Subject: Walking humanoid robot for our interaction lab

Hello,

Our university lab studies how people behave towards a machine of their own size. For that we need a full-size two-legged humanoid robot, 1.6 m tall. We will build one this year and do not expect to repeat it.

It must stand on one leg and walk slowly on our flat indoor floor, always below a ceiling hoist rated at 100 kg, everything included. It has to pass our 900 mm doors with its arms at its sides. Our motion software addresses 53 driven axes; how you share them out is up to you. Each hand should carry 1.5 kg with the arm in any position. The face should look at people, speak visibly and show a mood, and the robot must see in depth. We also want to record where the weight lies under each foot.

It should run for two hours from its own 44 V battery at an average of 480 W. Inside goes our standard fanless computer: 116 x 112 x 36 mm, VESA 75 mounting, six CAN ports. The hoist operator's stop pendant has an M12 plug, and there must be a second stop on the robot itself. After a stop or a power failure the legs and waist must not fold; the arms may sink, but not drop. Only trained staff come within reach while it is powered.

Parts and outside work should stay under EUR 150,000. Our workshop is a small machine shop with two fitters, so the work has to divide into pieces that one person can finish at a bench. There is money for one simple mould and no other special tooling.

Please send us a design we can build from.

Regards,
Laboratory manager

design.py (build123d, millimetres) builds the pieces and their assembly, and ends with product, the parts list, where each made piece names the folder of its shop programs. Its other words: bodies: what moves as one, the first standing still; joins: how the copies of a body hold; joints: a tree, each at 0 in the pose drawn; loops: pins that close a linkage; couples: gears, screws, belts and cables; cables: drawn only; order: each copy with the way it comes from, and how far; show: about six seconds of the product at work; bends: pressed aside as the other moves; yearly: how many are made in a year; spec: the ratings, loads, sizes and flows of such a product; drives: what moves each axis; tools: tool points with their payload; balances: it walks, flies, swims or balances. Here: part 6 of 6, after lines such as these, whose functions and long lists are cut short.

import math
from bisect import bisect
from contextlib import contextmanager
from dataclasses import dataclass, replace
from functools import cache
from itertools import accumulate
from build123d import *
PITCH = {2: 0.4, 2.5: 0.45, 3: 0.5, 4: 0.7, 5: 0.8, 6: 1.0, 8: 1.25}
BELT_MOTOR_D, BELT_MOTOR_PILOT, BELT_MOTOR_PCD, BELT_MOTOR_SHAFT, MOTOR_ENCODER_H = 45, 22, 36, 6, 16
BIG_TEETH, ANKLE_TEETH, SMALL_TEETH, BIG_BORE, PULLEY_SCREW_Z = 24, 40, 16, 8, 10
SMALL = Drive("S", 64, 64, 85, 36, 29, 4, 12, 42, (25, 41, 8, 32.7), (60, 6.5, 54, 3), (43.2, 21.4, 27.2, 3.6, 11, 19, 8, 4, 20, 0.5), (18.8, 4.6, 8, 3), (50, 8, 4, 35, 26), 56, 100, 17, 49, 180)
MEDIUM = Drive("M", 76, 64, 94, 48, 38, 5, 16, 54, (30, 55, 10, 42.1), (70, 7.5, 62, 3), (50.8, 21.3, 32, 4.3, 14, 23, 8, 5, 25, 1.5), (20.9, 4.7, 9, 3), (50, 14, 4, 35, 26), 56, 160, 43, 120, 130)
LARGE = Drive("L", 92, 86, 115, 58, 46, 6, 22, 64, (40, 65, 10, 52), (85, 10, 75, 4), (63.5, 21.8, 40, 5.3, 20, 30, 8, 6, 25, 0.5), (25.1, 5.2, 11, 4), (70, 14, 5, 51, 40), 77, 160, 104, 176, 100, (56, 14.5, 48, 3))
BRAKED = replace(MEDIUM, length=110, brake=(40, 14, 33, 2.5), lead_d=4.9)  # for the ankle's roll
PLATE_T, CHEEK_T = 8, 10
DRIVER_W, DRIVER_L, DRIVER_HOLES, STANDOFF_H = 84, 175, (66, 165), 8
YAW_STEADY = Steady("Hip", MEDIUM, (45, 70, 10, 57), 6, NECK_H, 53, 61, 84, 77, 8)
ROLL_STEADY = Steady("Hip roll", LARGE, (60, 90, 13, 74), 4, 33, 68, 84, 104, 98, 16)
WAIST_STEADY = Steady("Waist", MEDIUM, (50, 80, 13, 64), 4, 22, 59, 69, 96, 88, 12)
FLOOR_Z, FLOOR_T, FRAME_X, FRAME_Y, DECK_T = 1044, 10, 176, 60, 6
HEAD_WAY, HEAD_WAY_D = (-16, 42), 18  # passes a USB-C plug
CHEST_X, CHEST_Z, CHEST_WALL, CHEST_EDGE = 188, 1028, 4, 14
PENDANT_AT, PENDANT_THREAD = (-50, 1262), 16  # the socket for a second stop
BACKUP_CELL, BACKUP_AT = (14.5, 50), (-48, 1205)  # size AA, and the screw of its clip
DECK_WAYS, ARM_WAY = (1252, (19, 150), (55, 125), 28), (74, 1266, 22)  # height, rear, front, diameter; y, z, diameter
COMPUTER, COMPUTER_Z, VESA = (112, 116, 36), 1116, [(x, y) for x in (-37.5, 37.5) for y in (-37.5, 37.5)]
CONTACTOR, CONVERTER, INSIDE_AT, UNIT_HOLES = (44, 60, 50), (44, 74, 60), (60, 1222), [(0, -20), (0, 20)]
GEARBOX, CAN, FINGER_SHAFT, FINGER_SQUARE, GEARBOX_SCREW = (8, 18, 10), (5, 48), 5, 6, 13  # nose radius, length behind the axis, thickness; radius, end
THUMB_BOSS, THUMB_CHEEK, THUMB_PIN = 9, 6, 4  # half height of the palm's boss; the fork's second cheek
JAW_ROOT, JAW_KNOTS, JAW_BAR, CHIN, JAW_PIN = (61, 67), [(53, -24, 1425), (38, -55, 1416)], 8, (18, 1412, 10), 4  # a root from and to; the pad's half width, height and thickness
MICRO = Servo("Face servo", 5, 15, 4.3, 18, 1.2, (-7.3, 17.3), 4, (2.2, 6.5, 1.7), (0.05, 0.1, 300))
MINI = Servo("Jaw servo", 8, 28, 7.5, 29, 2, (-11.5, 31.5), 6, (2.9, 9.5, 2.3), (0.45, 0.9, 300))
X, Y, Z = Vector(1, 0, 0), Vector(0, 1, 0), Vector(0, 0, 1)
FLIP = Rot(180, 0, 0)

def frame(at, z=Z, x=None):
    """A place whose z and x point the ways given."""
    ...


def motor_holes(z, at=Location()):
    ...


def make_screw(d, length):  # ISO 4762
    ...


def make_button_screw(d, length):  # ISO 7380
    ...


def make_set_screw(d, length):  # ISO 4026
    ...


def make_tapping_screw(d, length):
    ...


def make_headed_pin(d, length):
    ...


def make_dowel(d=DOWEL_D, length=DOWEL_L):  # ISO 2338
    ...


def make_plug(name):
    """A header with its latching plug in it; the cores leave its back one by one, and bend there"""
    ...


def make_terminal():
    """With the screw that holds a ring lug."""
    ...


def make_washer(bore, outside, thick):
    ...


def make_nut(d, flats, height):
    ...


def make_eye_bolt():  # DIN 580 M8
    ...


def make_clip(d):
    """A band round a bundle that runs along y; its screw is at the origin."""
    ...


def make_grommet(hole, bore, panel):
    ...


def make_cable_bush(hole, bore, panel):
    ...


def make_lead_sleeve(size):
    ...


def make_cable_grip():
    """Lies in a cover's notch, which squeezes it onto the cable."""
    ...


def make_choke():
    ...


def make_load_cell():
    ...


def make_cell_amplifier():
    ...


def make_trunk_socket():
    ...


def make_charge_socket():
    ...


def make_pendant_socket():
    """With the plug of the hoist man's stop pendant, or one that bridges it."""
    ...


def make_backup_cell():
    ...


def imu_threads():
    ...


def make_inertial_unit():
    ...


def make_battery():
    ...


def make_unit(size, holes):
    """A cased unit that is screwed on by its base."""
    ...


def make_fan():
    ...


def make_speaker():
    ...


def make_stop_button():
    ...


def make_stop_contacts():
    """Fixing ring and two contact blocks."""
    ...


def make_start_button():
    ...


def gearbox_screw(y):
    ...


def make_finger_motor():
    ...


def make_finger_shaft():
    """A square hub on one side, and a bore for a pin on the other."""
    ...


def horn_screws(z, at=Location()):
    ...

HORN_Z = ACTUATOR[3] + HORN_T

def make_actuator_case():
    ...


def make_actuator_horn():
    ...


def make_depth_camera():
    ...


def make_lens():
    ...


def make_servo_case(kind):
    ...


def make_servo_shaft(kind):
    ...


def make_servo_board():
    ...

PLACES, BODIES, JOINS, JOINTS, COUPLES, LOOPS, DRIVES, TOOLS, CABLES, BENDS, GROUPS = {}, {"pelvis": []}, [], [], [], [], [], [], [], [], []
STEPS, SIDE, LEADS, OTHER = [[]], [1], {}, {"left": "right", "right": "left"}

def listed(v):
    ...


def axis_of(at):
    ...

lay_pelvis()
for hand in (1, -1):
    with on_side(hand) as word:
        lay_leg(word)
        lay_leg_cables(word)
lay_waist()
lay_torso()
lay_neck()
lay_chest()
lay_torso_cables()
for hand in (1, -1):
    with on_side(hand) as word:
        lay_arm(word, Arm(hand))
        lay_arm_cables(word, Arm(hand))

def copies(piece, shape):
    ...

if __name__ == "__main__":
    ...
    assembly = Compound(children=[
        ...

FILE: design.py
        *copies("Start plug", make_plug("Start plug")),  # Start plug
        *copies("Switch plug", make_plug("Switch plug")),  # Switch plug
        *copies("Cell plug", make_plug("Cell plug")),  # Cell plug
        *copies("Power terminal", make_terminal()),  # Power terminal
        *copies("Choke", make_choke()),  # Choke
        *copies("Load cell", make_load_cell()),  # Load cell
        *copies("Cell amplifier", make_cell_amplifier()),  # Cell amplifier
        *copies("Trunk socket", make_trunk_socket()),  # Trunk socket
        *copies("Socket nut", make_nut(20, 24, 3)),  # Socket nut
        *copies("Charge socket", make_charge_socket()),  # Charge socket
        *copies("Charge socket nut", make_nut(20, 24, 3)),  # Charge socket nut
        *copies("Pendant socket", make_pendant_socket()),  # Pendant socket
        *copies("Pendant socket nut", make_nut(PENDANT_THREAD, 19, 3)),  # Pendant socket nut
        *copies("Lifting eye", make_eye_bolt()),  # Lifting eye
        *copies("Lock nut M8", make_nut(8, 13, 4)),  # Lock nut M8
        *copies("Washer M3", make_washer(3.2, 7, 0.5)),  # Washer M3
        *copies("End washer M4", make_washer(4.3, 12, 1)),  # End washer M4
        *copies("End washer M5", make_washer(5.3, 15, 1)),  # End washer M5
        *copies("Cable clip 7", make_clip(7)),  # Cable clip 7
        *copies("Cable clip 8", make_clip(8)),  # Cable clip 8
        *copies("Cable clip 10", make_clip(10)),  # Cable clip 10
        *copies("Cable clip 12", make_clip(12)),  # Cable clip 12
        *copies("Cell clip", make_clip(BACKUP_CELL[0])),  # Cell clip
        *copies("Cable grip", make_cable_grip()),  # Cable grip
        *copies("Lead bush", make_cable_bush(SMALL.lead_d, 4.5, SMALL.cap_z - SMALL.end - 1)),  # Lead bush
        *copies("Lead bush L", make_cable_bush(LARGE.lead_d, 4.5, LARGE.cap_z - LARGE.end - 1)),  # Lead bush L
        *copies("Lead bush A", make_lead_sleeve(BRAKED)),  # Lead bush A
        *copies("Roof bush", make_cable_bush(HEAD_WAY_D, HEAD_WAY_D - 2, PLATE_T)),  # Roof bush
        *copies("Deck grommet", make_grommet(DECK_WAYS[3], 24, DECK_T)),  # Deck grommet
        *copies("Arm grommet", make_grommet(ARM_WAY[2], 13, CHEST_WALL)),  # Arm grommet
        *copies("Inertial unit", make_inertial_unit()),  # Inertial unit
        *copies("Battery", make_battery()),  # Battery
        *copies("Backup cell", make_backup_cell()),  # Backup cell
        *copies("Computer", make_unit(COMPUTER, VESA)),  # Computer
        *copies("Contactor", make_unit(CONTACTOR, UNIT_HOLES)),  # Contactor
        *copies("Converter", make_unit(CONVERTER, UNIT_HOLES)),  # Converter
        *copies("Fan", make_fan()),  # Fan
        *copies("Loudspeaker", make_speaker()),  # Loudspeaker
        *copies("Stop button", make_stop_button()),  # Stop button
        *copies("Stop contacts", make_stop_contacts()),  # Stop contacts
        *copies("Start button", make_start_button()),  # Start button
        *copies("Finger motor", make_finger_motor()),  # Finger motor
        *copies("Finger motor shaft", make_finger_shaft()),  # Finger motor shaft
        *copies("Pin 4x20", make_headed_pin(JAW_PIN, 20)),  # Pin 4x20
        *copies("Pin 4x10", make_headed_pin(THUMB_PIN, 10)),  # Pin 4x10
        *copies("Pin 3x10", make_headed_pin(3, 10)),  # Pin 3x10
        *copies("Pin 2x6", make_headed_pin(2, 6)),  # Pin 2x6
        *copies("Dowel 3x10", make_dowel()),  # Dowel 3x10
        *copies("Dowel 2x6", make_dowel(2, 6)),  # Dowel 2x6
        *copies("Neck actuator", make_actuator_case()),  # Neck actuator
        *copies("Neck actuator horn", make_actuator_horn()),  # Neck actuator horn
        *copies("Face servo", make_servo_case(MICRO)),  # Face servo
        *copies("Face servo shaft", make_servo_shaft(MICRO)),  # Face servo shaft
        *copies("Jaw servo", make_servo_case(MINI)),  # Jaw servo
        *copies("Jaw servo shaft", make_servo_shaft(MINI)),  # Jaw servo shaft
        *copies("Servo board", make_servo_board()),  # Servo board
        *copies("Depth camera", make_depth_camera()),  # Depth camera
        *copies("Camera lens", make_lens()),  # Camera lens
        *copies("Button screw M3x10", make_button_screw(3, 10)),  # Button screw M3x10
        *copies("Button screw M3x12", make_button_screw(3, 12)),  # Button screw M3x12
        *copies("Button screw M3x8", make_button_screw(3, 8)),  # Button screw M3x8
        *copies("Button screw M3x30", make_button_screw(3, 30)),  # Button screw M3x30
        *copies("Button screw M4x10", make_button_screw(4, 10)),  # Button screw M4x10
        *copies("Screw M2x6", make_screw(2, 6)),  # Screw M2x6
        *copies("Screw M2x8", make_screw(2, 8)),  # Screw M2x8
        *copies("Screw M2.5x10", make_screw(2.5, 10)),  # Screw M2.5x10
        *copies("Screw M2.5x16", make_screw(2.5, 16)),  # Screw M2.5x16
        *copies("Screw M3x5", make_screw(3, 5)),  # Screw M3x5
        *copies("Screw M3x8", make_screw(3, 8)),  # Screw M3x8
        *copies("Screw M3x10", make_screw(3, 10)),  # Screw M3x10
        *copies("Screw M3x14", make_screw(3, 14)),  # Screw M3x14
        *copies("Screw M3x16", make_screw(3, 16)),  # Screw M3x16
        *copies("Screw M3x20", make_screw(3, 20)),  # Screw M3x20
        *copies("Screw M3x25", make_screw(3, 25)),  # Screw M3x25
        *copies("Screw M3x30", make_screw(3, 30)),  # Screw M3x30
        *copies("Screw M3x45", make_screw(3, 45)),  # Screw M3x45
        *copies("Screw M3x50", make_screw(3, 50)),  # Screw M3x50
        *copies("Screw M4x8", make_screw(4, 8)),  # Screw M4x8
        *copies("Screw M4x10", make_screw(4, 10)),  # Screw M4x10
        *copies("Screw M4x12", make_screw(4, 12)),  # Screw M4x12
        *copies("Screw M4x14", make_screw(4, 14)),  # Screw M4x14
        *copies("Screw M4x20", make_screw(4, 20)),  # Screw M4x20
        *copies("Screw M4x55", make_screw(4, 55)),  # Screw M4x55
        *copies("Screw M5x10", make_screw(5, 10)),  # Screw M5x10
        *copies("Screw M5x12", make_screw(5, 12)),  # Screw M5x12
        *copies("Screw M5x20", make_screw(5, 20)),  # Screw M5x20
        *copies("Screw M5x25", make_screw(5, 25)),  # Screw M5x25
        *copies("Screw M5x35", make_screw(5, 35)),  # Screw M5x35
        *copies("Screw M5x40", make_screw(5, 40)),  # Screw M5x40
        *copies("Screw M6x10", make_screw(6, 10)),  # Screw M6x10
        *copies("Screw M6x25", make_screw(6, 25)),  # Screw M6x25
        *copies("Screw M6x45", make_screw(6, 45)),  # Screw M6x45
        *copies("Set screw M3x4", make_set_screw(3, 4)),  # Set screw M3x4
        *copies("Set screw M3x5", make_set_screw(3, 5)),  # Set screw M3x5
        *copies("Set screw M4x6", make_set_screw(4, 6)),  # Set screw M4x6
        *copies("Tapping screw 2.2x6.5", make_tapping_screw(2.2, 6.5)),  # Tapping screw 2.2x6.5
        *copies("Tapping screw 2.9x9.5", make_tapping_screw(2.9, 9.5)),  # Tapping screw 2.9x9.5
        *copies("Tapping screw 2.9x13", make_tapping_screw(2.9, 13)),  # Tapping screw 2.9x13
        *copies("Tapping screw 2.9x19", make_tapping_screw(2.9, 19)),  # Tapping screw 2.9x19
    ])


def made(folder, material, finish):
    return {"folder": folder, "material": material, "finish": finish}


def bought(name, material, finish, grams, holes=()):
    return {"bought": name, "material": material, "finish": finish, "grams": grams, **({"threads": holes} if holes else {})}


def threads(d, depth, places, pitch=None, male=False):
    return [{"male": male, "d": d, "pitch": pitch or PITCH[d], "from": listed(p.position), "to": listed(p.position - axis_of(p) * depth)} for p in places]


ALU, HARD_ALU, STEEL, STAINLESS, NYLON = "aluminium 6061-T6", "aluminium 7075-T6", "alloy steel 42CrMo4", "stainless steel 303", "PA12"
BRIGHT, GLOSS, MATT, WHITE, RAW, FLESH = "aluminium", "gloss black paint", "black plastic", "white paint", "white plastic", "#bd8468 plastic"
REDUCERS = {s.tag: f"{kind}strain wave reducer kit with inward hub, size {n}, ratio {s.ratio}, boss drilled {s.cup[6]} x M{s.cup[7]} on {s.cup[5]}, {steady} N m average and {peak} N m peak permitted"
            for s, kind, n, steady, peak in ((SMALL, "", 17, 39, 54), (MEDIUM, "high-torque ", 20, 64, 120), (LARGE, "high-torque ", 25, 140, 229))}
CROSSED = {tag: "slim crossed roller bearing, preloaded, %d/%d x %d" % cross[:3] for tag, cross in (("S", SMALL.cross), ("M", MEDIUM.cross), ("L", LARGE.cross), ("H", YAW_STEADY.cross), ("HR", ROLL_STEADY.cross), ("W", WAIST_STEADY.cross))}
SHIM = "precision shim ring %d x %d, chosen from 0.2 to 0.5 in steps of 0.01"
MOTORS = {s.tag: f"frameless brushless motor kit {s.motor[0]}/{s.motor[4]} x {s.motor[1]}, 48 V, {t} N m rated, with Hall ring" for s, t in ((SMALL, 0.25), (MEDIUM, 0.42), (LARGE, 1.0))}
TRUNK, CHARGE = "keyed circular connector M20 x 1, 2 pins of 30 A and 6 of 5 A, with plug and nut", "keyed charging socket M20 x 1, 3 pins, 10 A, with cap and nut"
REMOTE_STOP = "keyed M12 panel socket, 6 pins of 2 A, M16 x 1.5 body, with nut and plug"
BRAKE, ANKLE_BRAKE = "spring-applied servo brake 1.2 N m, 24 V 6 W, bore 8, 56 x 14.5", "spring-applied servo brake 0.32 N m, 24 V 4 W, bore 8, 40 x 14"
LEG_MOTOR, WRIST_MOTOR = "brushless servo motor 45 x 72, 48 V 120 W, 0.25 N m, 4500 rpm, battery-less multi-turn absolute encoder", "brushless servo motor 45 x 44, 48 V 50 W, 0.11 N m, 4500 rpm, battery-less multi-turn absolute encoder"
ANKLE_MOTOR_UNIT = "brushless servo motor 45 x 86, 48 V 150 W, 0.25 N m, 6000 rpm, spring-applied brake 0.32 N m at 24 V 4 W, battery-less multi-turn absolute encoder"
FINGER_MOTOR = "micro brushless worm gear motor 24 V 3 W, 0.4 N m, hollow output shaft with square hub, encoder and bus driver"
NECK_ACTUATOR, FACE_SERVO = "brushless servo actuator 24 V, 3 N m, 8 N m peak, with foot and horn", "sub-micro brushless servo with steel gears and magnetic encoder, 5 V, 0.1 N m"
JAW_SERVO = "mini brushless servo with steel gears and magnetic encoder, 36 x 15 x 29, 5 V, 0.9 N m"  # 6 N at the chin, 12 at its peak
CAMERA_BAR, STOP = "depth and colour camera bar with two microphones, USB-C socket, 5 V 2.5 W", "mushroom emergency stop switch for a 22 mm hole, two break contacts, 24 V 6 A"


def stride(lifted, standing):
    """One step: the knee comes up with the foot level, and the arms swing against it."""
    way = 1 if lifted == "left" else -1
    leg = {"hip yaw": 20, "hip roll": 6, "hip pitch": 42, "knee": 66, "ankle pitch": 24, "ankle roll": 6}
    return {**{f"{lifted} {name}": angle for name, angle in leg.items()}, f"{lifted} shoulder pitch": -20, f"{standing} shoulder pitch": 28, f"{standing} elbow": 25,
            f"{lifted} shoulder roll": 6, f"{standing} shoulder roll": 6, "waist yaw": 9 * way, "neck yaw": -9 * way}


def hands_open(*sides):
    return {joint["name"]: joint["range"][0] + 6 for joint in JOINTS for side in sides for finger in ("index", "middle", "ring", "little", "thumb swing", "thumb") if joint["name"] == f"{side} {finger}"}


GREET = {"left shoulder pitch": 60, "left shoulder roll": 30, "left elbow": 75, "left forearm": 50, "right shoulder pitch": 40, "right elbow": 35, "right forearm": -40, "neck yaw": 18, "neck roll": 6,
         "left eye": 12, "right eye": 12, "left brow": -10, "right brow": 10, "left mouth corner": 8, "right mouth corner": -8, **hands_open("left")}
SPEAK = {"jaw": 10, "upper lip": 6, "lower lip": 6, "eye tilt": 8, "left lid": 10, "right lid": -10, "neck pitch": 10, "waist pitch": 10}
WAVE = {"left arm yaw": 30, "left wrist": -25, "right arm yaw": -15, "right wrist": 20, **hands_open("right")}
SCENES = [(stride("left", "right"), 1.2), ({**stride("right", "left"), **GREET, **WAVE, **SPEAK}, 2.3), ({}, 1.5)]
SHOW = [{"move": {drive["joint"]: scene.get(drive["joint"], 0) for drive in DRIVES}, "seconds": seconds} for scene, seconds in SCENES]

product = {
    "name": "AKINOID humanoid robot, third prototype",
    "yearly": 1,
    "pieces": {
        "Gear housing S": made("gear_housing_s", ALU, BRIGHT),
        "Motor housing S": made("motor_housing_s", ALU, BRIGHT),
        "Output hub S": made("output_hub_s", STEEL, "steel"),
        "Output flange S": made("output_flange_s", STEEL, "steel"),
        "Washer ring S": made("washer_ring_s", "stainless steel 304", "steel"),
        "Rotor shaft S": made("rotor_shaft_s", STAINLESS, "steel"),
        "Nose ring S": made("nose_ring_s", ALU, BRIGHT),
        "Input cover S": made("input_cover_s", ALU, BRIGHT),
        "Input shaft S": made("input_shaft_s", STAINLESS, "steel"),
        "Gear housing M": made("gear_housing_m", ALU, BRIGHT),
        "Motor housing M": made("motor_housing_m", ALU, BRIGHT),
        "Output hub M": made("output_hub_m", STEEL, "steel"),
        "Output flange M": made("output_flange_m", STEEL, "steel"),
        "Washer ring M": made("washer_ring_m", "stainless steel 304", "steel"),
        "Rotor shaft M": made("rotor_shaft_m", STAINLESS, "steel"),
        "Nose ring M": made("nose_ring_m", ALU, BRIGHT),
        "Input cover M": made("input_cover_m", ALU, BRIGHT),
        "Input shaft M": made("input_shaft_m", STAINLESS, "steel"),
        "Gear housing L": made("gear_housing_l", ALU, BRIGHT),
        "Motor housing L": made("motor_housing_l", ALU, BRIGHT),
        "Output hub L": made("output_hub_l", STEEL, "steel"),
        "Output flange L": made("output_flange_l", STEEL, "steel"),
        "Washer ring L": made("washer_ring_l", "stainless steel 304", "steel"),
        "Rotor shaft L": made("rotor_shaft_l", STAINLESS, "steel"),
        "End cap": made("end_cap", ALU, BRIGHT),
        "Drive cover": made("drive_cover", ALU, BRIGHT),
        "End cap L": made("end_cap_l", ALU, BRIGHT),
        "Drive cover L": made("drive_cover_l", ALU, BRIGHT),
        "Hip roll cover": made("hip_roll_cover", ALU, BRIGHT),
        "Rotor shaft A": made("rotor_shaft_a", STAINLESS, "steel"),
        "End cap A": made("end_cap_a", ALU, BRIGHT),
        "Drive cover A": made("drive_cover_a", ALU, BRIGHT),
        "Encoder insulator": made("encoder_insulator", "PET", RAW),
        "Encoder board": made("encoder_board", "FR4", "green"),
        "Driver board": made("driver_board", "FR4", "green"),
        "Power board": made("power_board", "FR4", "green"),
        "Hip neck": made("hip_neck", ALU, BRIGHT),
        "Hip sleeve": made("hip_sleeve", ALU, BRIGHT),
        "Hip spacer ring": made("hip_spacer_ring", ALU, BRIGHT),
        "Hip clamp ring": made("hip_clamp_ring", "stainless steel 304", "steel"),
        "Hip roll neck": made("hip_roll_neck", ALU, BRIGHT),
        "Hip roll sleeve": made("hip_roll_sleeve", ALU, BRIGHT),
        "Hip roll spacer ring": made("hip_roll_spacer_ring", ALU, BRIGHT),
        "Waist neck": made("waist_neck", ALU, BRIGHT),
        "Waist sleeve": made("waist_sleeve", ALU, BRIGHT),
        "Waist spacer ring": made("waist_spacer_ring", ALU, BRIGHT),
        "Shoulder flange": made("shoulder_flange", ALU, BRIGHT),
        "Elbow cap": made("elbow_cap", ALU, BRIGHT),
        "Neck base": made("neck_base", ALU, BRIGHT),
        "Ankle journal": made("ankle_journal", STEEL, "steel"),
        "Hip yoke": made("hip_yoke", HARD_ALU, BRIGHT),
        "Hip cross": made("hip_cross", ALU, BRIGHT),
        "Waist bracket": made("waist_bracket", ALU, BRIGHT),
        "Shoulder bracket": made("shoulder_bracket", ALU, BRIGHT),
        "Arm bracket": made("arm_bracket", ALU, BRIGHT),
        "Wrist bracket": made("wrist_bracket", ALU, BRIGHT),
        "Hand bracket": made("hand_bracket", ALU, BRIGHT),
        "Neck gimbal": made("neck_gimbal", ALU, BRIGHT),
        "Elbow bracket L": made("elbow_bracket_l", ALU, BRIGHT),
        "Elbow bracket R": made("elbow_bracket_r", ALU, BRIGHT),
        "Elbow fork L": made("elbow_fork_l", ALU, BRIGHT),
        "Elbow fork R": made("elbow_fork_r", ALU, BRIGHT),
        "Ankle bracket L": made("ankle_bracket_l", HARD_ALU, BRIGHT),
        "Ankle bracket R": made("ankle_bracket_r", HARD_ALU, BRIGHT),
        "Ankle stay": made("ankle_stay", ALU, BRIGHT),
        "Shin inner plate": made("shin_inner_plate", ALU, BRIGHT),
        "Shin outer plate": made("shin_outer_plate", ALU, BRIGHT),
        "Shin web": made("shin_web", ALU, BRIGHT),
        "Toe lug": made("toe_lug", ALU, BRIGHT),
        "Heel lug": made("heel_lug", ALU, BRIGHT),
        "Pelvis plate": made("pelvis_plate", ALU, BRIGHT),
        "Pelvis wing": made("pelvis_wing", ALU, BRIGHT),
        "Flank bracket": made("flank_bracket", ALU, BRIGHT),
        "Waist cradle": made("waist_cradle", ALU, BRIGHT),
        "Waist drive cheek": made("waist_drive_cheek", ALU, BRIGHT),
        "Waist idler cheek": made("waist_idler_cheek", ALU, BRIGHT),
        "Torso floor": made("torso_floor", ALU, BRIGHT),
        "Torso roof": made("torso_roof", ALU, BRIGHT),
        "Torso side": made("torso_side", ALU, BRIGHT),
        "Wrist cover": made("wrist_cover", ALU, BRIGHT),
        "Foot plate": made("foot_plate", ALU, "#77736f paint"),
        "Thigh inner plate L": made("thigh_inner_plate_l", ALU, BRIGHT),
        "Thigh inner plate R": made("thigh_inner_plate_r", ALU, BRIGHT),
        "Thigh outer plate L": made("thigh_outer_plate_l", ALU, BRIGHT),
        "Thigh outer plate R": made("thigh_outer_plate_r", ALU, BRIGHT),
        "Elbow cheek L": made("elbow_cheek_l", ALU, BRIGHT),
        "Elbow cheek R": made("elbow_cheek_r", ALU, BRIGHT),
        "Wrist plate L": made("wrist_plate_l", ALU, BRIGHT),
        "Wrist plate R": made("wrist_plate_r", ALU, BRIGHT),
        "Thigh front web": made("thigh_front_web", ALU, BRIGHT),
        "Front deck": made("front_deck", ALU, BRIGHT),
        "Thigh rear web": made("thigh_rear_web", ALU, BRIGHT),
        "Rear deck": made("rear_deck", ALU, BRIGHT),
        "Finger link": made("finger_link", "stainless steel 304", "steel"),
        "Finger plate": made("finger_plate", "stainless steel 304", "steel"),
        "Sole": made("sole", "rubber", "dark grey rubber"),
        "Sole pad": made("sole_pad", "rubber", "dark grey rubber"),

        "Thigh outer shell L": made("thigh_outer_shell_l", NYLON, GLOSS),
        "Thigh outer shell R": made("thigh_outer_shell_r", NYLON, GLOSS),
        "Thigh inner shell L": made("thigh_inner_shell_l", NYLON, GLOSS),
        "Thigh inner shell R": made("thigh_inner_shell_r", NYLON, GLOSS),
        "Chest front": made("chest_front", NYLON, GLOSS),
        "Chest back": made("chest_back", NYLON, GLOSS),
        "Upper panel L": made("upper_panel_l", NYLON, WHITE),
        "Lower panel L": made("lower_panel_l", NYLON, WHITE),
        "Corner lever L": made("corner_lever_l", NYLON, RAW),
        "Lid L": made("lid_l", NYLON, RAW),
        "Brow L": made("brow_l", NYLON, MATT),
        "Upper panel R": made("upper_panel_r", NYLON, WHITE),
        "Lower panel R": made("lower_panel_r", NYLON, WHITE),
        "Corner lever R": made("corner_lever_r", NYLON, RAW),
        "Lid R": made("lid_r", NYLON, RAW),
        "Brow R": made("brow_r", NYLON, MATT),
        "Badge": made("badge", NYLON, WHITE),
        "Toe cover": made("toe_cover", NYLON, "#b4c0c8 paint"),
        "Belt guard": made("belt_guard", NYLON, MATT),
        "Shoulder cap L": made("shoulder_cap_l", NYLON, GLOSS),
        "Shoulder cap R": made("shoulder_cap_r", NYLON, GLOSS),
        "Cap root L": made("cap_root_l", NYLON, GLOSS),
        "Cap root R": made("cap_root_r", NYLON, GLOSS),
        "Shoulder guard L": made("shoulder_guard_l", NYLON, GLOSS),
        "Shoulder guard R": made("shoulder_guard_r", NYLON, GLOSS),
        "Palm L": made("palm_l", NYLON, MATT),
        "Palm R": made("palm_r", NYLON, MATT),
        "Thumb base L": made("thumb_base_l", NYLON, MATT),
        "Thumb base R": made("thumb_base_r", NYLON, MATT),
        "Proximal": made("proximal", NYLON, MATT),
        "Distal": made("distal", NYLON, MATT),
        "Thumb tip": made("thumb_tip", NYLON, MATT),
        "Collar": made("collar", NYLON, MATT),
        "Visor": made("visor", NYLON, MATT),
        "Head frame": made("head_frame", NYLON, RAW),
        "Eye carriage": made("eye_carriage", NYLON, RAW),
        "Eyeball": made("eyeball", NYLON, RAW),
        "Jaw": made("jaw", NYLON, RAW),
        "Teeth": made("teeth", NYLON, RAW),
        "Upper lip lever": made("upper_lip_lever", NYLON, RAW),
        "Lower lip lever": made("lower_lip_lever", NYLON, RAW),
        "Skull front": made("skull_front", NYLON, RAW),
        "Skull back": made("skull_back", NYLON, RAW),
        "Face": made("face", "silicone", FLESH),
        "Circular spline S": bought(REDUCERS["S"], "cast iron", "grey steel", 75),
        "Flexspline S": bought(REDUCERS["S"], "alloy steel", "bright steel", 30),
        "Wave generator S": bought(REDUCERS["S"], "bearing steel", "bright steel", 45, threads(SMALL.wave[3], (SMALL.wave[0] - SMALL.wave[2]) / 2, [frame((SMALL.wave[0] / 2, 0, SMALL.set_z), X)])),
        "Crossed roller outer S": bought(CROSSED["S"], "bearing steel", "ground steel", 29),
        "Crossed roller inner S": bought(CROSSED["S"], "bearing steel", "ground steel", 21),
        "Stator S": bought(MOTORS["S"], "laminated silicon steel", "steel", 40),
        "Windings S": bought(MOTORS["S"], "copper, potted", "copper", 45),
        "Rotor S": bought(MOTORS["S"], "steel ring with neodymium magnets", "nickel", 33),
        "Lip seal S": bought("slim shaft seal 36 x 42 x 3", "rubber NBR", "black rubber", 2),
        "Circular spline M": bought(REDUCERS["M"], "cast iron", "grey steel", 130),
        "Flexspline M": bought(REDUCERS["M"], "alloy steel", "bright steel", 56),
        "Wave generator M": bought(REDUCERS["M"], "bearing steel", "bright steel", 84, threads(MEDIUM.wave[3], (MEDIUM.wave[0] - MEDIUM.wave[2]) / 2, [frame((MEDIUM.wave[0] / 2, 0, MEDIUM.set_z), X)])),
        "Crossed roller outer M": bought(CROSSED["M"], "bearing steel", "ground steel", 71),
        "Crossed roller inner M": bought(CROSSED["M"], "bearing steel", "ground steel", 49),
        "Stator M": bought(MOTORS["M"], "laminated silicon steel", "steel", 69),
        "Windings M": bought(MOTORS["M"], "copper, potted", "copper", 45),
        "Rotor M": bought(MOTORS["M"], "steel ring with neodymium magnets", "nickel", 49),
        "Lip seal M": bought("slim shaft seal 48 x 54 x 3", "rubber NBR", "black rubber", 3),
        "Circular spline L": bought(REDUCERS["L"], "cast iron", "grey steel", 210),
        "Flexspline L": bought(REDUCERS["L"], "alloy steel", "bright steel", 84),
        "Wave generator L": bought(REDUCERS["L"], "bearing steel", "bright steel", 126, threads(LARGE.wave[3], (LARGE.wave[0] - LARGE.wave[2]) / 2, [frame((LARGE.wave[0] / 2, 0, LARGE.set_z), X)])),
        "Crossed roller outer L": bought(CROSSED["L"], "bearing steel", "ground steel", 93),
        "Crossed roller inner L": bought(CROSSED["L"], "bearing steel", "ground steel", 67),
        "Stator L": bought(MOTORS["L"], "laminated silicon steel", "steel", 125),
        "Windings L": bought(MOTORS["L"], "copper, potted", "copper", 125),
        "Rotor L": bought(MOTORS["L"], "steel ring with neodymium magnets", "nickel", 93),
        "Lip seal L": bought("slim shaft seal 58 x 64 x 3", "rubber NBR", "black rubber", 4),
        "Crossed roller outer H": bought(CROSSED["H"], "bearing steel", "ground steel", 87),
        "Crossed roller inner H": bought(CROSSED["H"], "bearing steel", "ground steel", 63),
        "Crossed roller outer HR": bought(CROSSED["HR"], "bearing steel", "ground steel", 175),
        "Crossed roller inner HR": bought(CROSSED["HR"], "bearing steel", "ground steel", 125),
        "Crossed roller outer W": bought(CROSSED["W"], "bearing steel", "ground steel", 160),
        "Crossed roller inner W": bought(CROSSED["W"], "bearing steel", "ground steel", 110),
        "Shim 25": bought(SHIM % (SMALL.cross[0], SMALL.land_d), "spring steel", "steel", 0.6),
        "Shim 30": bought(SHIM % (MEDIUM.cross[0], MEDIUM.land_d), "spring steel", "steel", 1.4),
        "Shim 40": bought(SHIM % (LARGE.cross[0], LARGE.land_d), "spring steel", "steel", 1.8),
        "Shim 45": bought(SHIM % (YAW_STEADY.cross[0], YAW_STEADY.land_d), "spring steel", "steel", 1.4),
        "Shim 50": bought(SHIM % (WAIST_STEADY.cross[0], WAIST_STEADY.land_d), "spring steel", "steel", 1.8),
        "Shim 60": bought(SHIM % (ROLL_STEADY.cross[0], ROLL_STEADY.land_d), "spring steel", "steel", 1.9),
        "Bearing 6802 inner": {"bought": "BEARING 6802"},
        "Bearing 6802 outer": {"bought": "BEARING 6802"},
        "Bearing 688 inner": {"bought": "BEARING 688"},
        "Bearing 688 outer": {"bought": "BEARING 688"},
        "Bearing 6805 inner": {"bought": "BEARING 6805"},
        "Bearing 6805 outer": {"bought": "BEARING 6805"},
        "Bearing 3802 inner": bought("double row ball bearing 3802-2RS, 15 x 24 x 7", "bearing steel", "ground steel", 4),
        "Bearing 3802 outer": bought("double row ball bearing 3802-2RS, 15 x 24 x 7", "bearing steel", "ground steel", 7),
        "Encoder magnet": bought("encoder magnet 6 x 2.5, magnetised across its diameter", "neodymium", "nickel", 0.5),
        "Brake body": bought(BRAKE, "mild steel S235", "zinc steel", 190),
        "Brake disc": bought(BRAKE, "steel hub, disc with linings", "black linings", 20),
        "Brake body A": bought(ANKLE_BRAKE, "mild steel S235", "zinc steel", 95),
        "Brake disc A": bought(ANKLE_BRAKE, "steel hub, disc with linings", "black linings", 10),
        "Leg motor": bought(LEG_MOTOR, "aluminium, steel and copper", "aluminium", 340, threads(3, 7.5, motor_holes(0))),
        "Leg motor shaft": bought(LEG_MOTOR, "steel with magnets", "steel", 130),
        "Leg motor encoder": bought(LEG_MOTOR, "PA6", "black plastic", 25),
        "Ankle motor": bought(ANKLE_MOTOR_UNIT, "aluminium, steel and copper", "aluminium", 430, threads(3, 7.5, motor_holes(0))),
        "Ankle motor shaft": bought(ANKLE_MOTOR_UNIT, "steel with magnets", "steel", 150),
        "Ankle motor encoder": bought(ANKLE_MOTOR_UNIT, "PA6", "black plastic", 25),
        "Wrist motor": bought(WRIST_MOTOR, "aluminium, steel and copper", "aluminium", 170, threads(3, 7.5, motor_holes(0))),
        "Wrist motor shaft": bought(WRIST_MOTOR, "steel with magnets", "steel", 55),
        "Wrist motor encoder": bought(WRIST_MOTOR, "PA6", "black plastic", 25),
        "Big pulley": bought("timing pulley HTD 3M, 24 teeth, no flanges, 6 mm belt, bore 8", "aluminium", "aluminium", 10, threads(3, 4, [frame((BIG_BORE / 2 + 4, 0, PULLEY_SCREW_Z), X)])),
        "Ankle pulley": bought("timing pulley HTD 3M, 40 teeth, two flanges, 6 mm belt, bore 8", "aluminium", "aluminium", 28, threads(3, 4, [frame((BIG_BORE / 2 + 4, 0, PULLEY_SCREW_Z), X)])),
        "Small pulley": bought("timing pulley HTD 3M, 16 teeth, two flanges, 6 mm belt, bore 6", "aluminium", "aluminium", 6, threads(3, 4, [frame((BELT_MOTOR_SHAFT / 2 + 4, 0, PULLEY_SCREW_Z), X)])),
        "Belt 120": bought("timing belt round-tooth 3 mm, 6 wide, endless, 324 long", "rubber CR with glass cords", "black rubber", 5),
        "Belt 93": bought("timing belt round-tooth 3 mm, 6 wide, endless, 246 long", "rubber CR with glass cords", "black rubber", 3),
        "Belt 60": bought("timing belt round-tooth 3 mm, 6 wide, endless, 180 long", "rubber CR with glass cords", "black rubber", 3),
        "Standoff": bought("male-female hexagon standoff M3 x 8 + 5, 5.5 across flats, brass", "brass", "brass", 1.3, threads(3, 5, [Pos(0, 0, STANDOFF_H)]) + threads(3, 5, [Location()], male=True)),
        "Bus plug": bought("Mini-Fit Jr header with plug, 14 pins of 9 A", "PA6", "white plastic", 10),
        "Motor plug": bought("Micro-Fit header with plug, 14 pins of 8.5 A", "PA6", "black plastic", 4.6),
        "Rail plug": bought("Mini-Fit Jr header with plug, 6 pins of 9 A", "PA6", "white plastic", 5),
        "Computer plug": bought("Micro-Fit header with plug, 18 pins of 8.5 A", "PA6", "black plastic", 6),
        "Stop plug": bought("JST XH header with plug, 3 pins", "PA6", "white plastic", 0.7),
        "Coil plug": bought("JST XH header with plug, 2 pins", "PA6", "white plastic", 0.5),
        "Fan plug": bought("JST PH header with plug, 2 pins", "PA6", "white plastic", 0.3),
        "Sensor plug": bought("JST PH header with plug, 4 pins", "PA6", "white plastic", 0.4),
        "Pendant plug": bought("JST XH header with plug, 6 pins", "PA6", "white plastic", 1.3),
        "Start plug": bought("JST XH header with plug, 4 pins", "PA6", "white plastic", 0.9),
        "Switch plug": bought("JST PH header with plug, 3 pins", "PA6", "white plastic", 0.35),
        "Cell plug": bought("JST EH header with plug, 2 pins", "PA6", "white plastic", 0.4),
        "Power terminal": bought("solder terminal 85 A with M5 screw, for a ring lug", "brass", "tin", 7),
        "Choke": bought("toroidal choke 10 uH 25 A, potted centre, 44 x 14", "iron powder and copper", "#8a5a32 paint", 85),
        "Load cell": bought("flat load cell 26 x 5 with a 22 mm platen, 2 kN", "stainless steel", "steel", 18),
        "Cell amplifier": bought("four-channel load cell amplifier module, 12 V, CAN with terminator", "FR4", "green", 9),
        "Trunk socket": bought(TRUNK, "zinc", "nickel", 42, threads(20, 13, [Location()], 1, True)),
        "Socket nut": bought(TRUNK, "zinc", "nickel", 3, threads(20, 3, [FLIP], 1)),
        "Charge socket": bought(CHARGE, "zinc", "nickel", 22, threads(20, 13, [Location()], 1, True)),
        "Charge socket nut": bought(CHARGE, "zinc", "nickel", 3, threads(20, 3, [FLIP], 1)),
        "Pendant socket": bought(REMOTE_STOP, "zinc", "nickel", 24, threads(PENDANT_THREAD, 11, [Location()], 1.5, True)),
        "Pendant socket nut": bought(REMOTE_STOP, "zinc", "nickel", 2, threads(PENDANT_THREAD, 3, [FLIP], 1.5)),
        "Lifting eye": bought("forged lifting eye M8, 140 kg", "steel", "zinc steel", 50, threads(8, 13, [Location()], male=True)),
        "Lock nut M8": {"bought": "ISO4035 M8"},
        "Washer M3": {"bought": "ISO7089 M3"},
        "End washer M4": bought("wide steel washer 4.3 x 12 x 1", "steel", "zinc steel", 0.8),
        "End washer M5": bought("wide steel washer 5.3 x 15 x 1", "steel", "zinc steel", 1.2),
        "Cable clip 7": bought("nylon cable clamp for a cable of 7, 10 wide, one screw", "PA6", "black plastic", 0.8),
        "Cable clip 8": bought("nylon cable clamp for a bundle of 8, 10 wide, one screw", "PA6", "black plastic", 0.9),
        "Cable clip 10": bought("nylon cable clamp for a bundle of 10, 10 wide, one screw", "PA6", "black plastic", 1),
        "Cable clip 12": bought("nylon cable clamp for a bundle of 12, 10 wide, one screw", "PA6", "black plastic", 1.2),
        "Cell clip": bought("nylon clamp for a diameter of 14.5, 10 wide, one screw", "PA6", "black plastic", 1.4),
        "Cable grip": bought("slit strain relief grommet for a 7 x 7 notch, cable 4.5 to 5", "rubber NBR", "black rubber", 0.4),
        "Lead bush": bought("flanged cable grommet for a 5.5 hole, 2 long", "rubber NBR", "black rubber", 0.07),
        "Lead bush L": bought("flanged cable grommet for a 5.5 hole, 4 long", "rubber NBR", "black rubber", 0.07),
        "Lead bush A": bought("plain rubber cable sleeve, 5 outside, bore 4, 4 long", "rubber NBR", "black rubber", 0.05),
        "Roof bush": bought("flanged cable grommet for an 18 hole, 8 long, bore 16", "rubber NBR", "black rubber", 0.7),
        "Deck grommet": bought("open grommet for a 28 hole in a 6 mm panel, bore 24", "rubber NBR", "black rubber", 2.8),
        "Arm grommet": bought("slit strain relief grommet for a 22 hole in a 4 mm panel, bore 13", "rubber NBR", "black rubber", 3),
        "Inertial unit": bought("inertial measurement unit, 9 axes, 12 V, CAN, 80 x 30 x 16", "aluminium", "#c9d3d8 paint", 90, threads(4, 9, imu_threads())),
        "Battery": bought("lithium-ion battery 44.4 V 24 Ah, 12S8P, with protection, thermistor, switch input, charge port, and outlets fused 80 A and 10 A", "cells in an aluminium case", "#24427a paint", 7000),
        "Backup cell": bought("primary lithium cell ER14505, 3.6 V 2.6 Ah, with protection diode, leads and plug", "steel", "#5a2a82 plastic", 19),
        "Computer": bought("fanless computer 12 V 45 W with six terminated CAN ports and a 24 V input, VESA 75", "aluminium", "dark grey paint", 850, threads(4, 8, [frame((x, y, 0), -Z) for x, y in VESA])),
        "Contactor": bought("DC contactor 60 V 100 A, coil 24 V 4 W, with precharge resistor", "PA6", "black plastic", 350, threads(4, 8, [frame((x, y, 0), -Z) for x, y in UNIT_HOLES])),
        "Converter": bought("DC-DC converter 36-60 V to 24 V 10 A and 12 V 8 A", "aluminium", "aluminium", 450, threads(4, 8, [frame((x, y, 0), -Z) for x, y in UNIT_HOLES])),
        "Fan": bought("axial fan 40 x 40 x 10, 12 V 1 W", "PBT", "black plastic", 15),
        "Loudspeaker": bought("flat voice loudspeaker, 40 mm, 8 ohm, 2 W", "steel", "black paint", 9),
        "Stop button": bought(STOP, "PA6", "red plastic", 28, threads(22, 14, [Location()], 1.5, True)),
        "Stop contacts": bought(STOP, "PA6", "grey plastic", 32, threads(22, 9, [Pos(0, 0, -CHEST_WALL - 1)], 1.5)),
        "Start button": bought("momentary push button 30 mm, 46 mm ring, two make contacts, 60 V", "PC", "#1450b4 plastic", 30),
        "Finger motor": bought(FINGER_MOTOR, "steel and brass", "steel", 24, threads(2, 5, [gearbox_screw(s * GEARBOX[0]) for s in (1, -1)])),
        "Finger motor shaft": bought(FINGER_MOTOR, "steel", "steel", 1.2),
        "Pin 4x20": bought("grooved pin with head 4 x 20", "steel", "steel", 2.4),
        "Pin 4x10": bought("grooved pin with head 4 x 10", "steel", "steel", 1.4),
        "Pin 3x10": bought("grooved pin with head 3 x 10", "steel", "steel", 0.7),
        "Pin 2x6": bought("grooved pin with head 2 x 6", "steel", "steel", 0.2),
        "Dowel 3x10": {"bought": "ISO2338 3x10"},
        "Dowel 2x6": {"bought": "ISO2338 2x6"},
        "Neck actuator": bought(NECK_ACTUATOR, "aluminium and steel", "black paint", 165),
        "Neck actuator horn": bought(NECK_ACTUATOR, "aluminium", "aluminium", 15, threads(2.5, 7, horn_screws(HORN_Z))),
        "Face servo": bought(FACE_SERVO, "aluminium and steel", "#2848a0 paint", 7),
        "Face servo shaft": bought(FACE_SERVO, "steel", "steel", 0.6),
        "Jaw servo": bought(JAW_SERVO, "aluminium and steel", "#2848a0 paint", 38),
        "Jaw servo shaft": bought(JAW_SERVO, "steel", "steel", 2),
        "Servo board": bought("twelve-channel servo controller module, 24 V, with 5 V 6 A regulator and CAN terminator", "FR4", "green", 12),
        "Depth camera": bought(CAMERA_BAR, "ABS", "#55555a plastic", 170),
        "Camera lens": bought(CAMERA_BAR, "glass", "#181828 plastic", 0.4),
        "Button screw M3x10": {"bought": "ISO7380 M3x10"},
        "Button screw M3x12": {"bought": "ISO7380 M3x12"},
        "Button screw M3x8": {"bought": "ISO7380 M3x8"},
        "Button screw M3x30": {"bought": "ISO7380 M3x30"},
        "Button screw M4x10": {"bought": "ISO7380 M4x10"},
        "Screw M2x6": {"bought": "ISO4762 M2x6"},
        "Screw M2x8": {"bought": "ISO4762 M2x8"},
        "Screw M2.5x10": {"bought": "ISO4762 M2.5x10"},
        "Screw M2.5x16": {"bought": "ISO4762 M2.5x16"},
        "Screw M3x5": {"bought": "ISO4762 M3x5"},
        "Screw M3x8": {"bought": "ISO4762 M3x8"},
        "Screw M3x10": {"bought": "ISO4762 M3x10"},
        "Screw M3x14": {"bought": "ISO4762 M3x14"},
        "Screw M3x16": {"bought": "ISO4762 M3x16"},
        "Screw M3x20": {"bought": "ISO4762 M3x20"},
        "Screw M3x25": {"bought": "ISO4762 M3x25"},
        "Screw M3x30": {"bought": "ISO4762 M3x30"},
        "Screw M3x45": {"bought": "ISO4762 M3x45"},
        "Screw M3x50": {"bought": "ISO4762 M3x50"},
        "Screw M4x8": {"bought": "ISO4762 M4x8"},
        "Screw M4x10": {"bought": "ISO4762 M4x10"},
        "Screw M4x12": {"bought": "ISO4762 M4x12"},
        "Screw M4x14": {"bought": "ISO4762 M4x14"},
        "Screw M4x20": {"bought": "ISO4762 M4x20"},
        "Screw M4x55": {"bought": "ISO4762 M4x55"},
        "Screw M5x10": {"bought": "ISO4762 M5x10"},
        "Screw M5x12": {"bought": "ISO4762 M5x12"},
        "Screw M5x20": {"bought": "ISO4762 M5x20"},
        "Screw M5x25": {"bought": "ISO4762 M5x25"},
        "Screw M5x35": {"bought": "ISO4762 M5x35"},
        "Screw M5x40": {"bought": "ISO4762 M5x40"},
        "Screw M6x10": {"bought": "ISO4762 M6x10"},
        "Screw M6x25": {"bought": "ISO4762 M6x25"},
        "Screw M6x45": {"bought": "ISO4762 M6x45"},
        "Set screw M3x4": {"bought": "ISO4026 M3x4"},
        "Set screw M3x5": {"bought": "ISO4026 M3x5"},
        "Set screw M4x6": {"bought": "ISO4026 M4x6"},
        "Tapping screw 2.2x6.5": {"bought": "TAPPING 2.2x6.5"},
        "Tapping screw 2.9x9.5": {"bought": "TAPPING 2.9x9.5"},
        "Tapping screw 2.9x13": {"bought": "TAPPING 2.9x13"},
        "Tapping screw 2.9x19": {"bought": "TAPPING 2.9x19"},
    },
    "bodies": BODIES,
    "joins": JOINS,
    "joints": JOINTS,
    "couples": COUPLES,
    "loops": LOOPS,
    "bends": BENDS,
    "drives": DRIVES,
    "tools": TOOLS,
    "balances": True,  # its brakes hold it as it stood, but it tips at about 6 degrees: it learns to walk on a hoist's slack tether, by its two lifting eyes
    # 44 V (50.4 full), 80 A: battery with fuse -> contactor -> the power board's screw terminals -> blade fuses (58 V, 1 kA): 25 A to each leg, 15 A to each arm and to waist and head; a black lead returns.
    # 24 V 10 A: battery's 10 A outlet -> converter -> the power board's transistor switch -> fuses: 2 A to each leg (five brakes), 1.5 A to each arm (six finger motors), 4 A to waist and head (brake, neck, face).
    # 12 V 8 A, from the same converter, moves no joint: fused 5 A to the computer, and 1 A to each of the five buses (logic), to the fans and to the inertial unit.
    # The start button is momentary and goes to the power board. One contact closes the battery's switch input, and a relay then holds it; the other only tells the controller.
    # A brief press while the robot runs does nothing. Held for 2 s, it has the computer set the foot down, lower the arms and close the brakes, and only then is the relay let go. The socket in the back goes to the battery's charge port.
    # The cores of a cable are drawn as one
    # A bus cable (Mini-Fit) carries 44 V, 24 V, 12 V, CAN, the run line and the backup. A motor cable (Micro-Fit) carries three phases, brake, the encoder's 5 V and data, and the backup on a pin of its own. No plug fits a socket of another kind.
    # Each driver board has three channels of 17 A peak, each with a brake output:
    #   thigh: hip pitch, roll, yaw; its bus comes by the pelvis socket.  Shin: knee, ankle roll, ankle pitch; bus from the thigh by the choke, and on to the foot's four load cells.
    #   rear inner: shoulder pitch, forearm (with the elbow's joint encoder), wrist.  Rear outer: shoulder roll, arm yaw, elbow; bus on to the six finger motors.
    #   front: neck yaw, waist pitch, waist yaw; bus on to neck pitch -> neck roll -> servo board -> twelve face servos.
    # Six CAN lines of 1 Mbit/s, each a chain with a terminator in the computer and one in its last unit: the two legs, the two arms, waist and head, and power board with inertial unit.
    # Computer: camera with microphones (USB), loudspeaker. Power board: fans, gas and temperature sensors.
    # Stop: each of the button's two contacts lies in series with one of a pendant's or radio receiver's, on the second socket in the back. If one opens, the run line falls at once:
    # every driver board then stops its motors and closes its brakes by itself, whatever the computer says. After 0.3 s either of two timers, with no software, snaps the contactor and the 24 V switch open:
    # all 53 drives lose their supply, and the eleven spring brakes hold hip roll and pitch, knees, ankles and waist pitch.
    # A driver board that loses its 44 V closes its brakes at once and shorts the other motors' windings, so that the arms sink slowly. It drives again only on a new command.
    # If the battery cuts out, a relay on the power board falls shut and lays 1 ohm across the dead 44 V rail. The motors brake into it through their bridges' diodes, and the arms sink at about 20 degrees a second.
    # Backup, 3.6 V: one cell behind the chest's front -> power board -> buses -> the 23 encoder boards, which count their magnets' turns on 6 uA each while the robot is off. It lasts two years and is changed with the robot on.
    # The six belt motors' encoders need no cell. Each joint is zeroed against a square when it is built, and again only if its cable has been unplugged.
    "cables": CABLES,
    "order": GROUPS + STEPS[0],
    "show": SHOW,
    "spec": {"size": [800, None, 1600], "grams": 85000, "volts": 44, "watts": 480, "run_hours": 2},
}
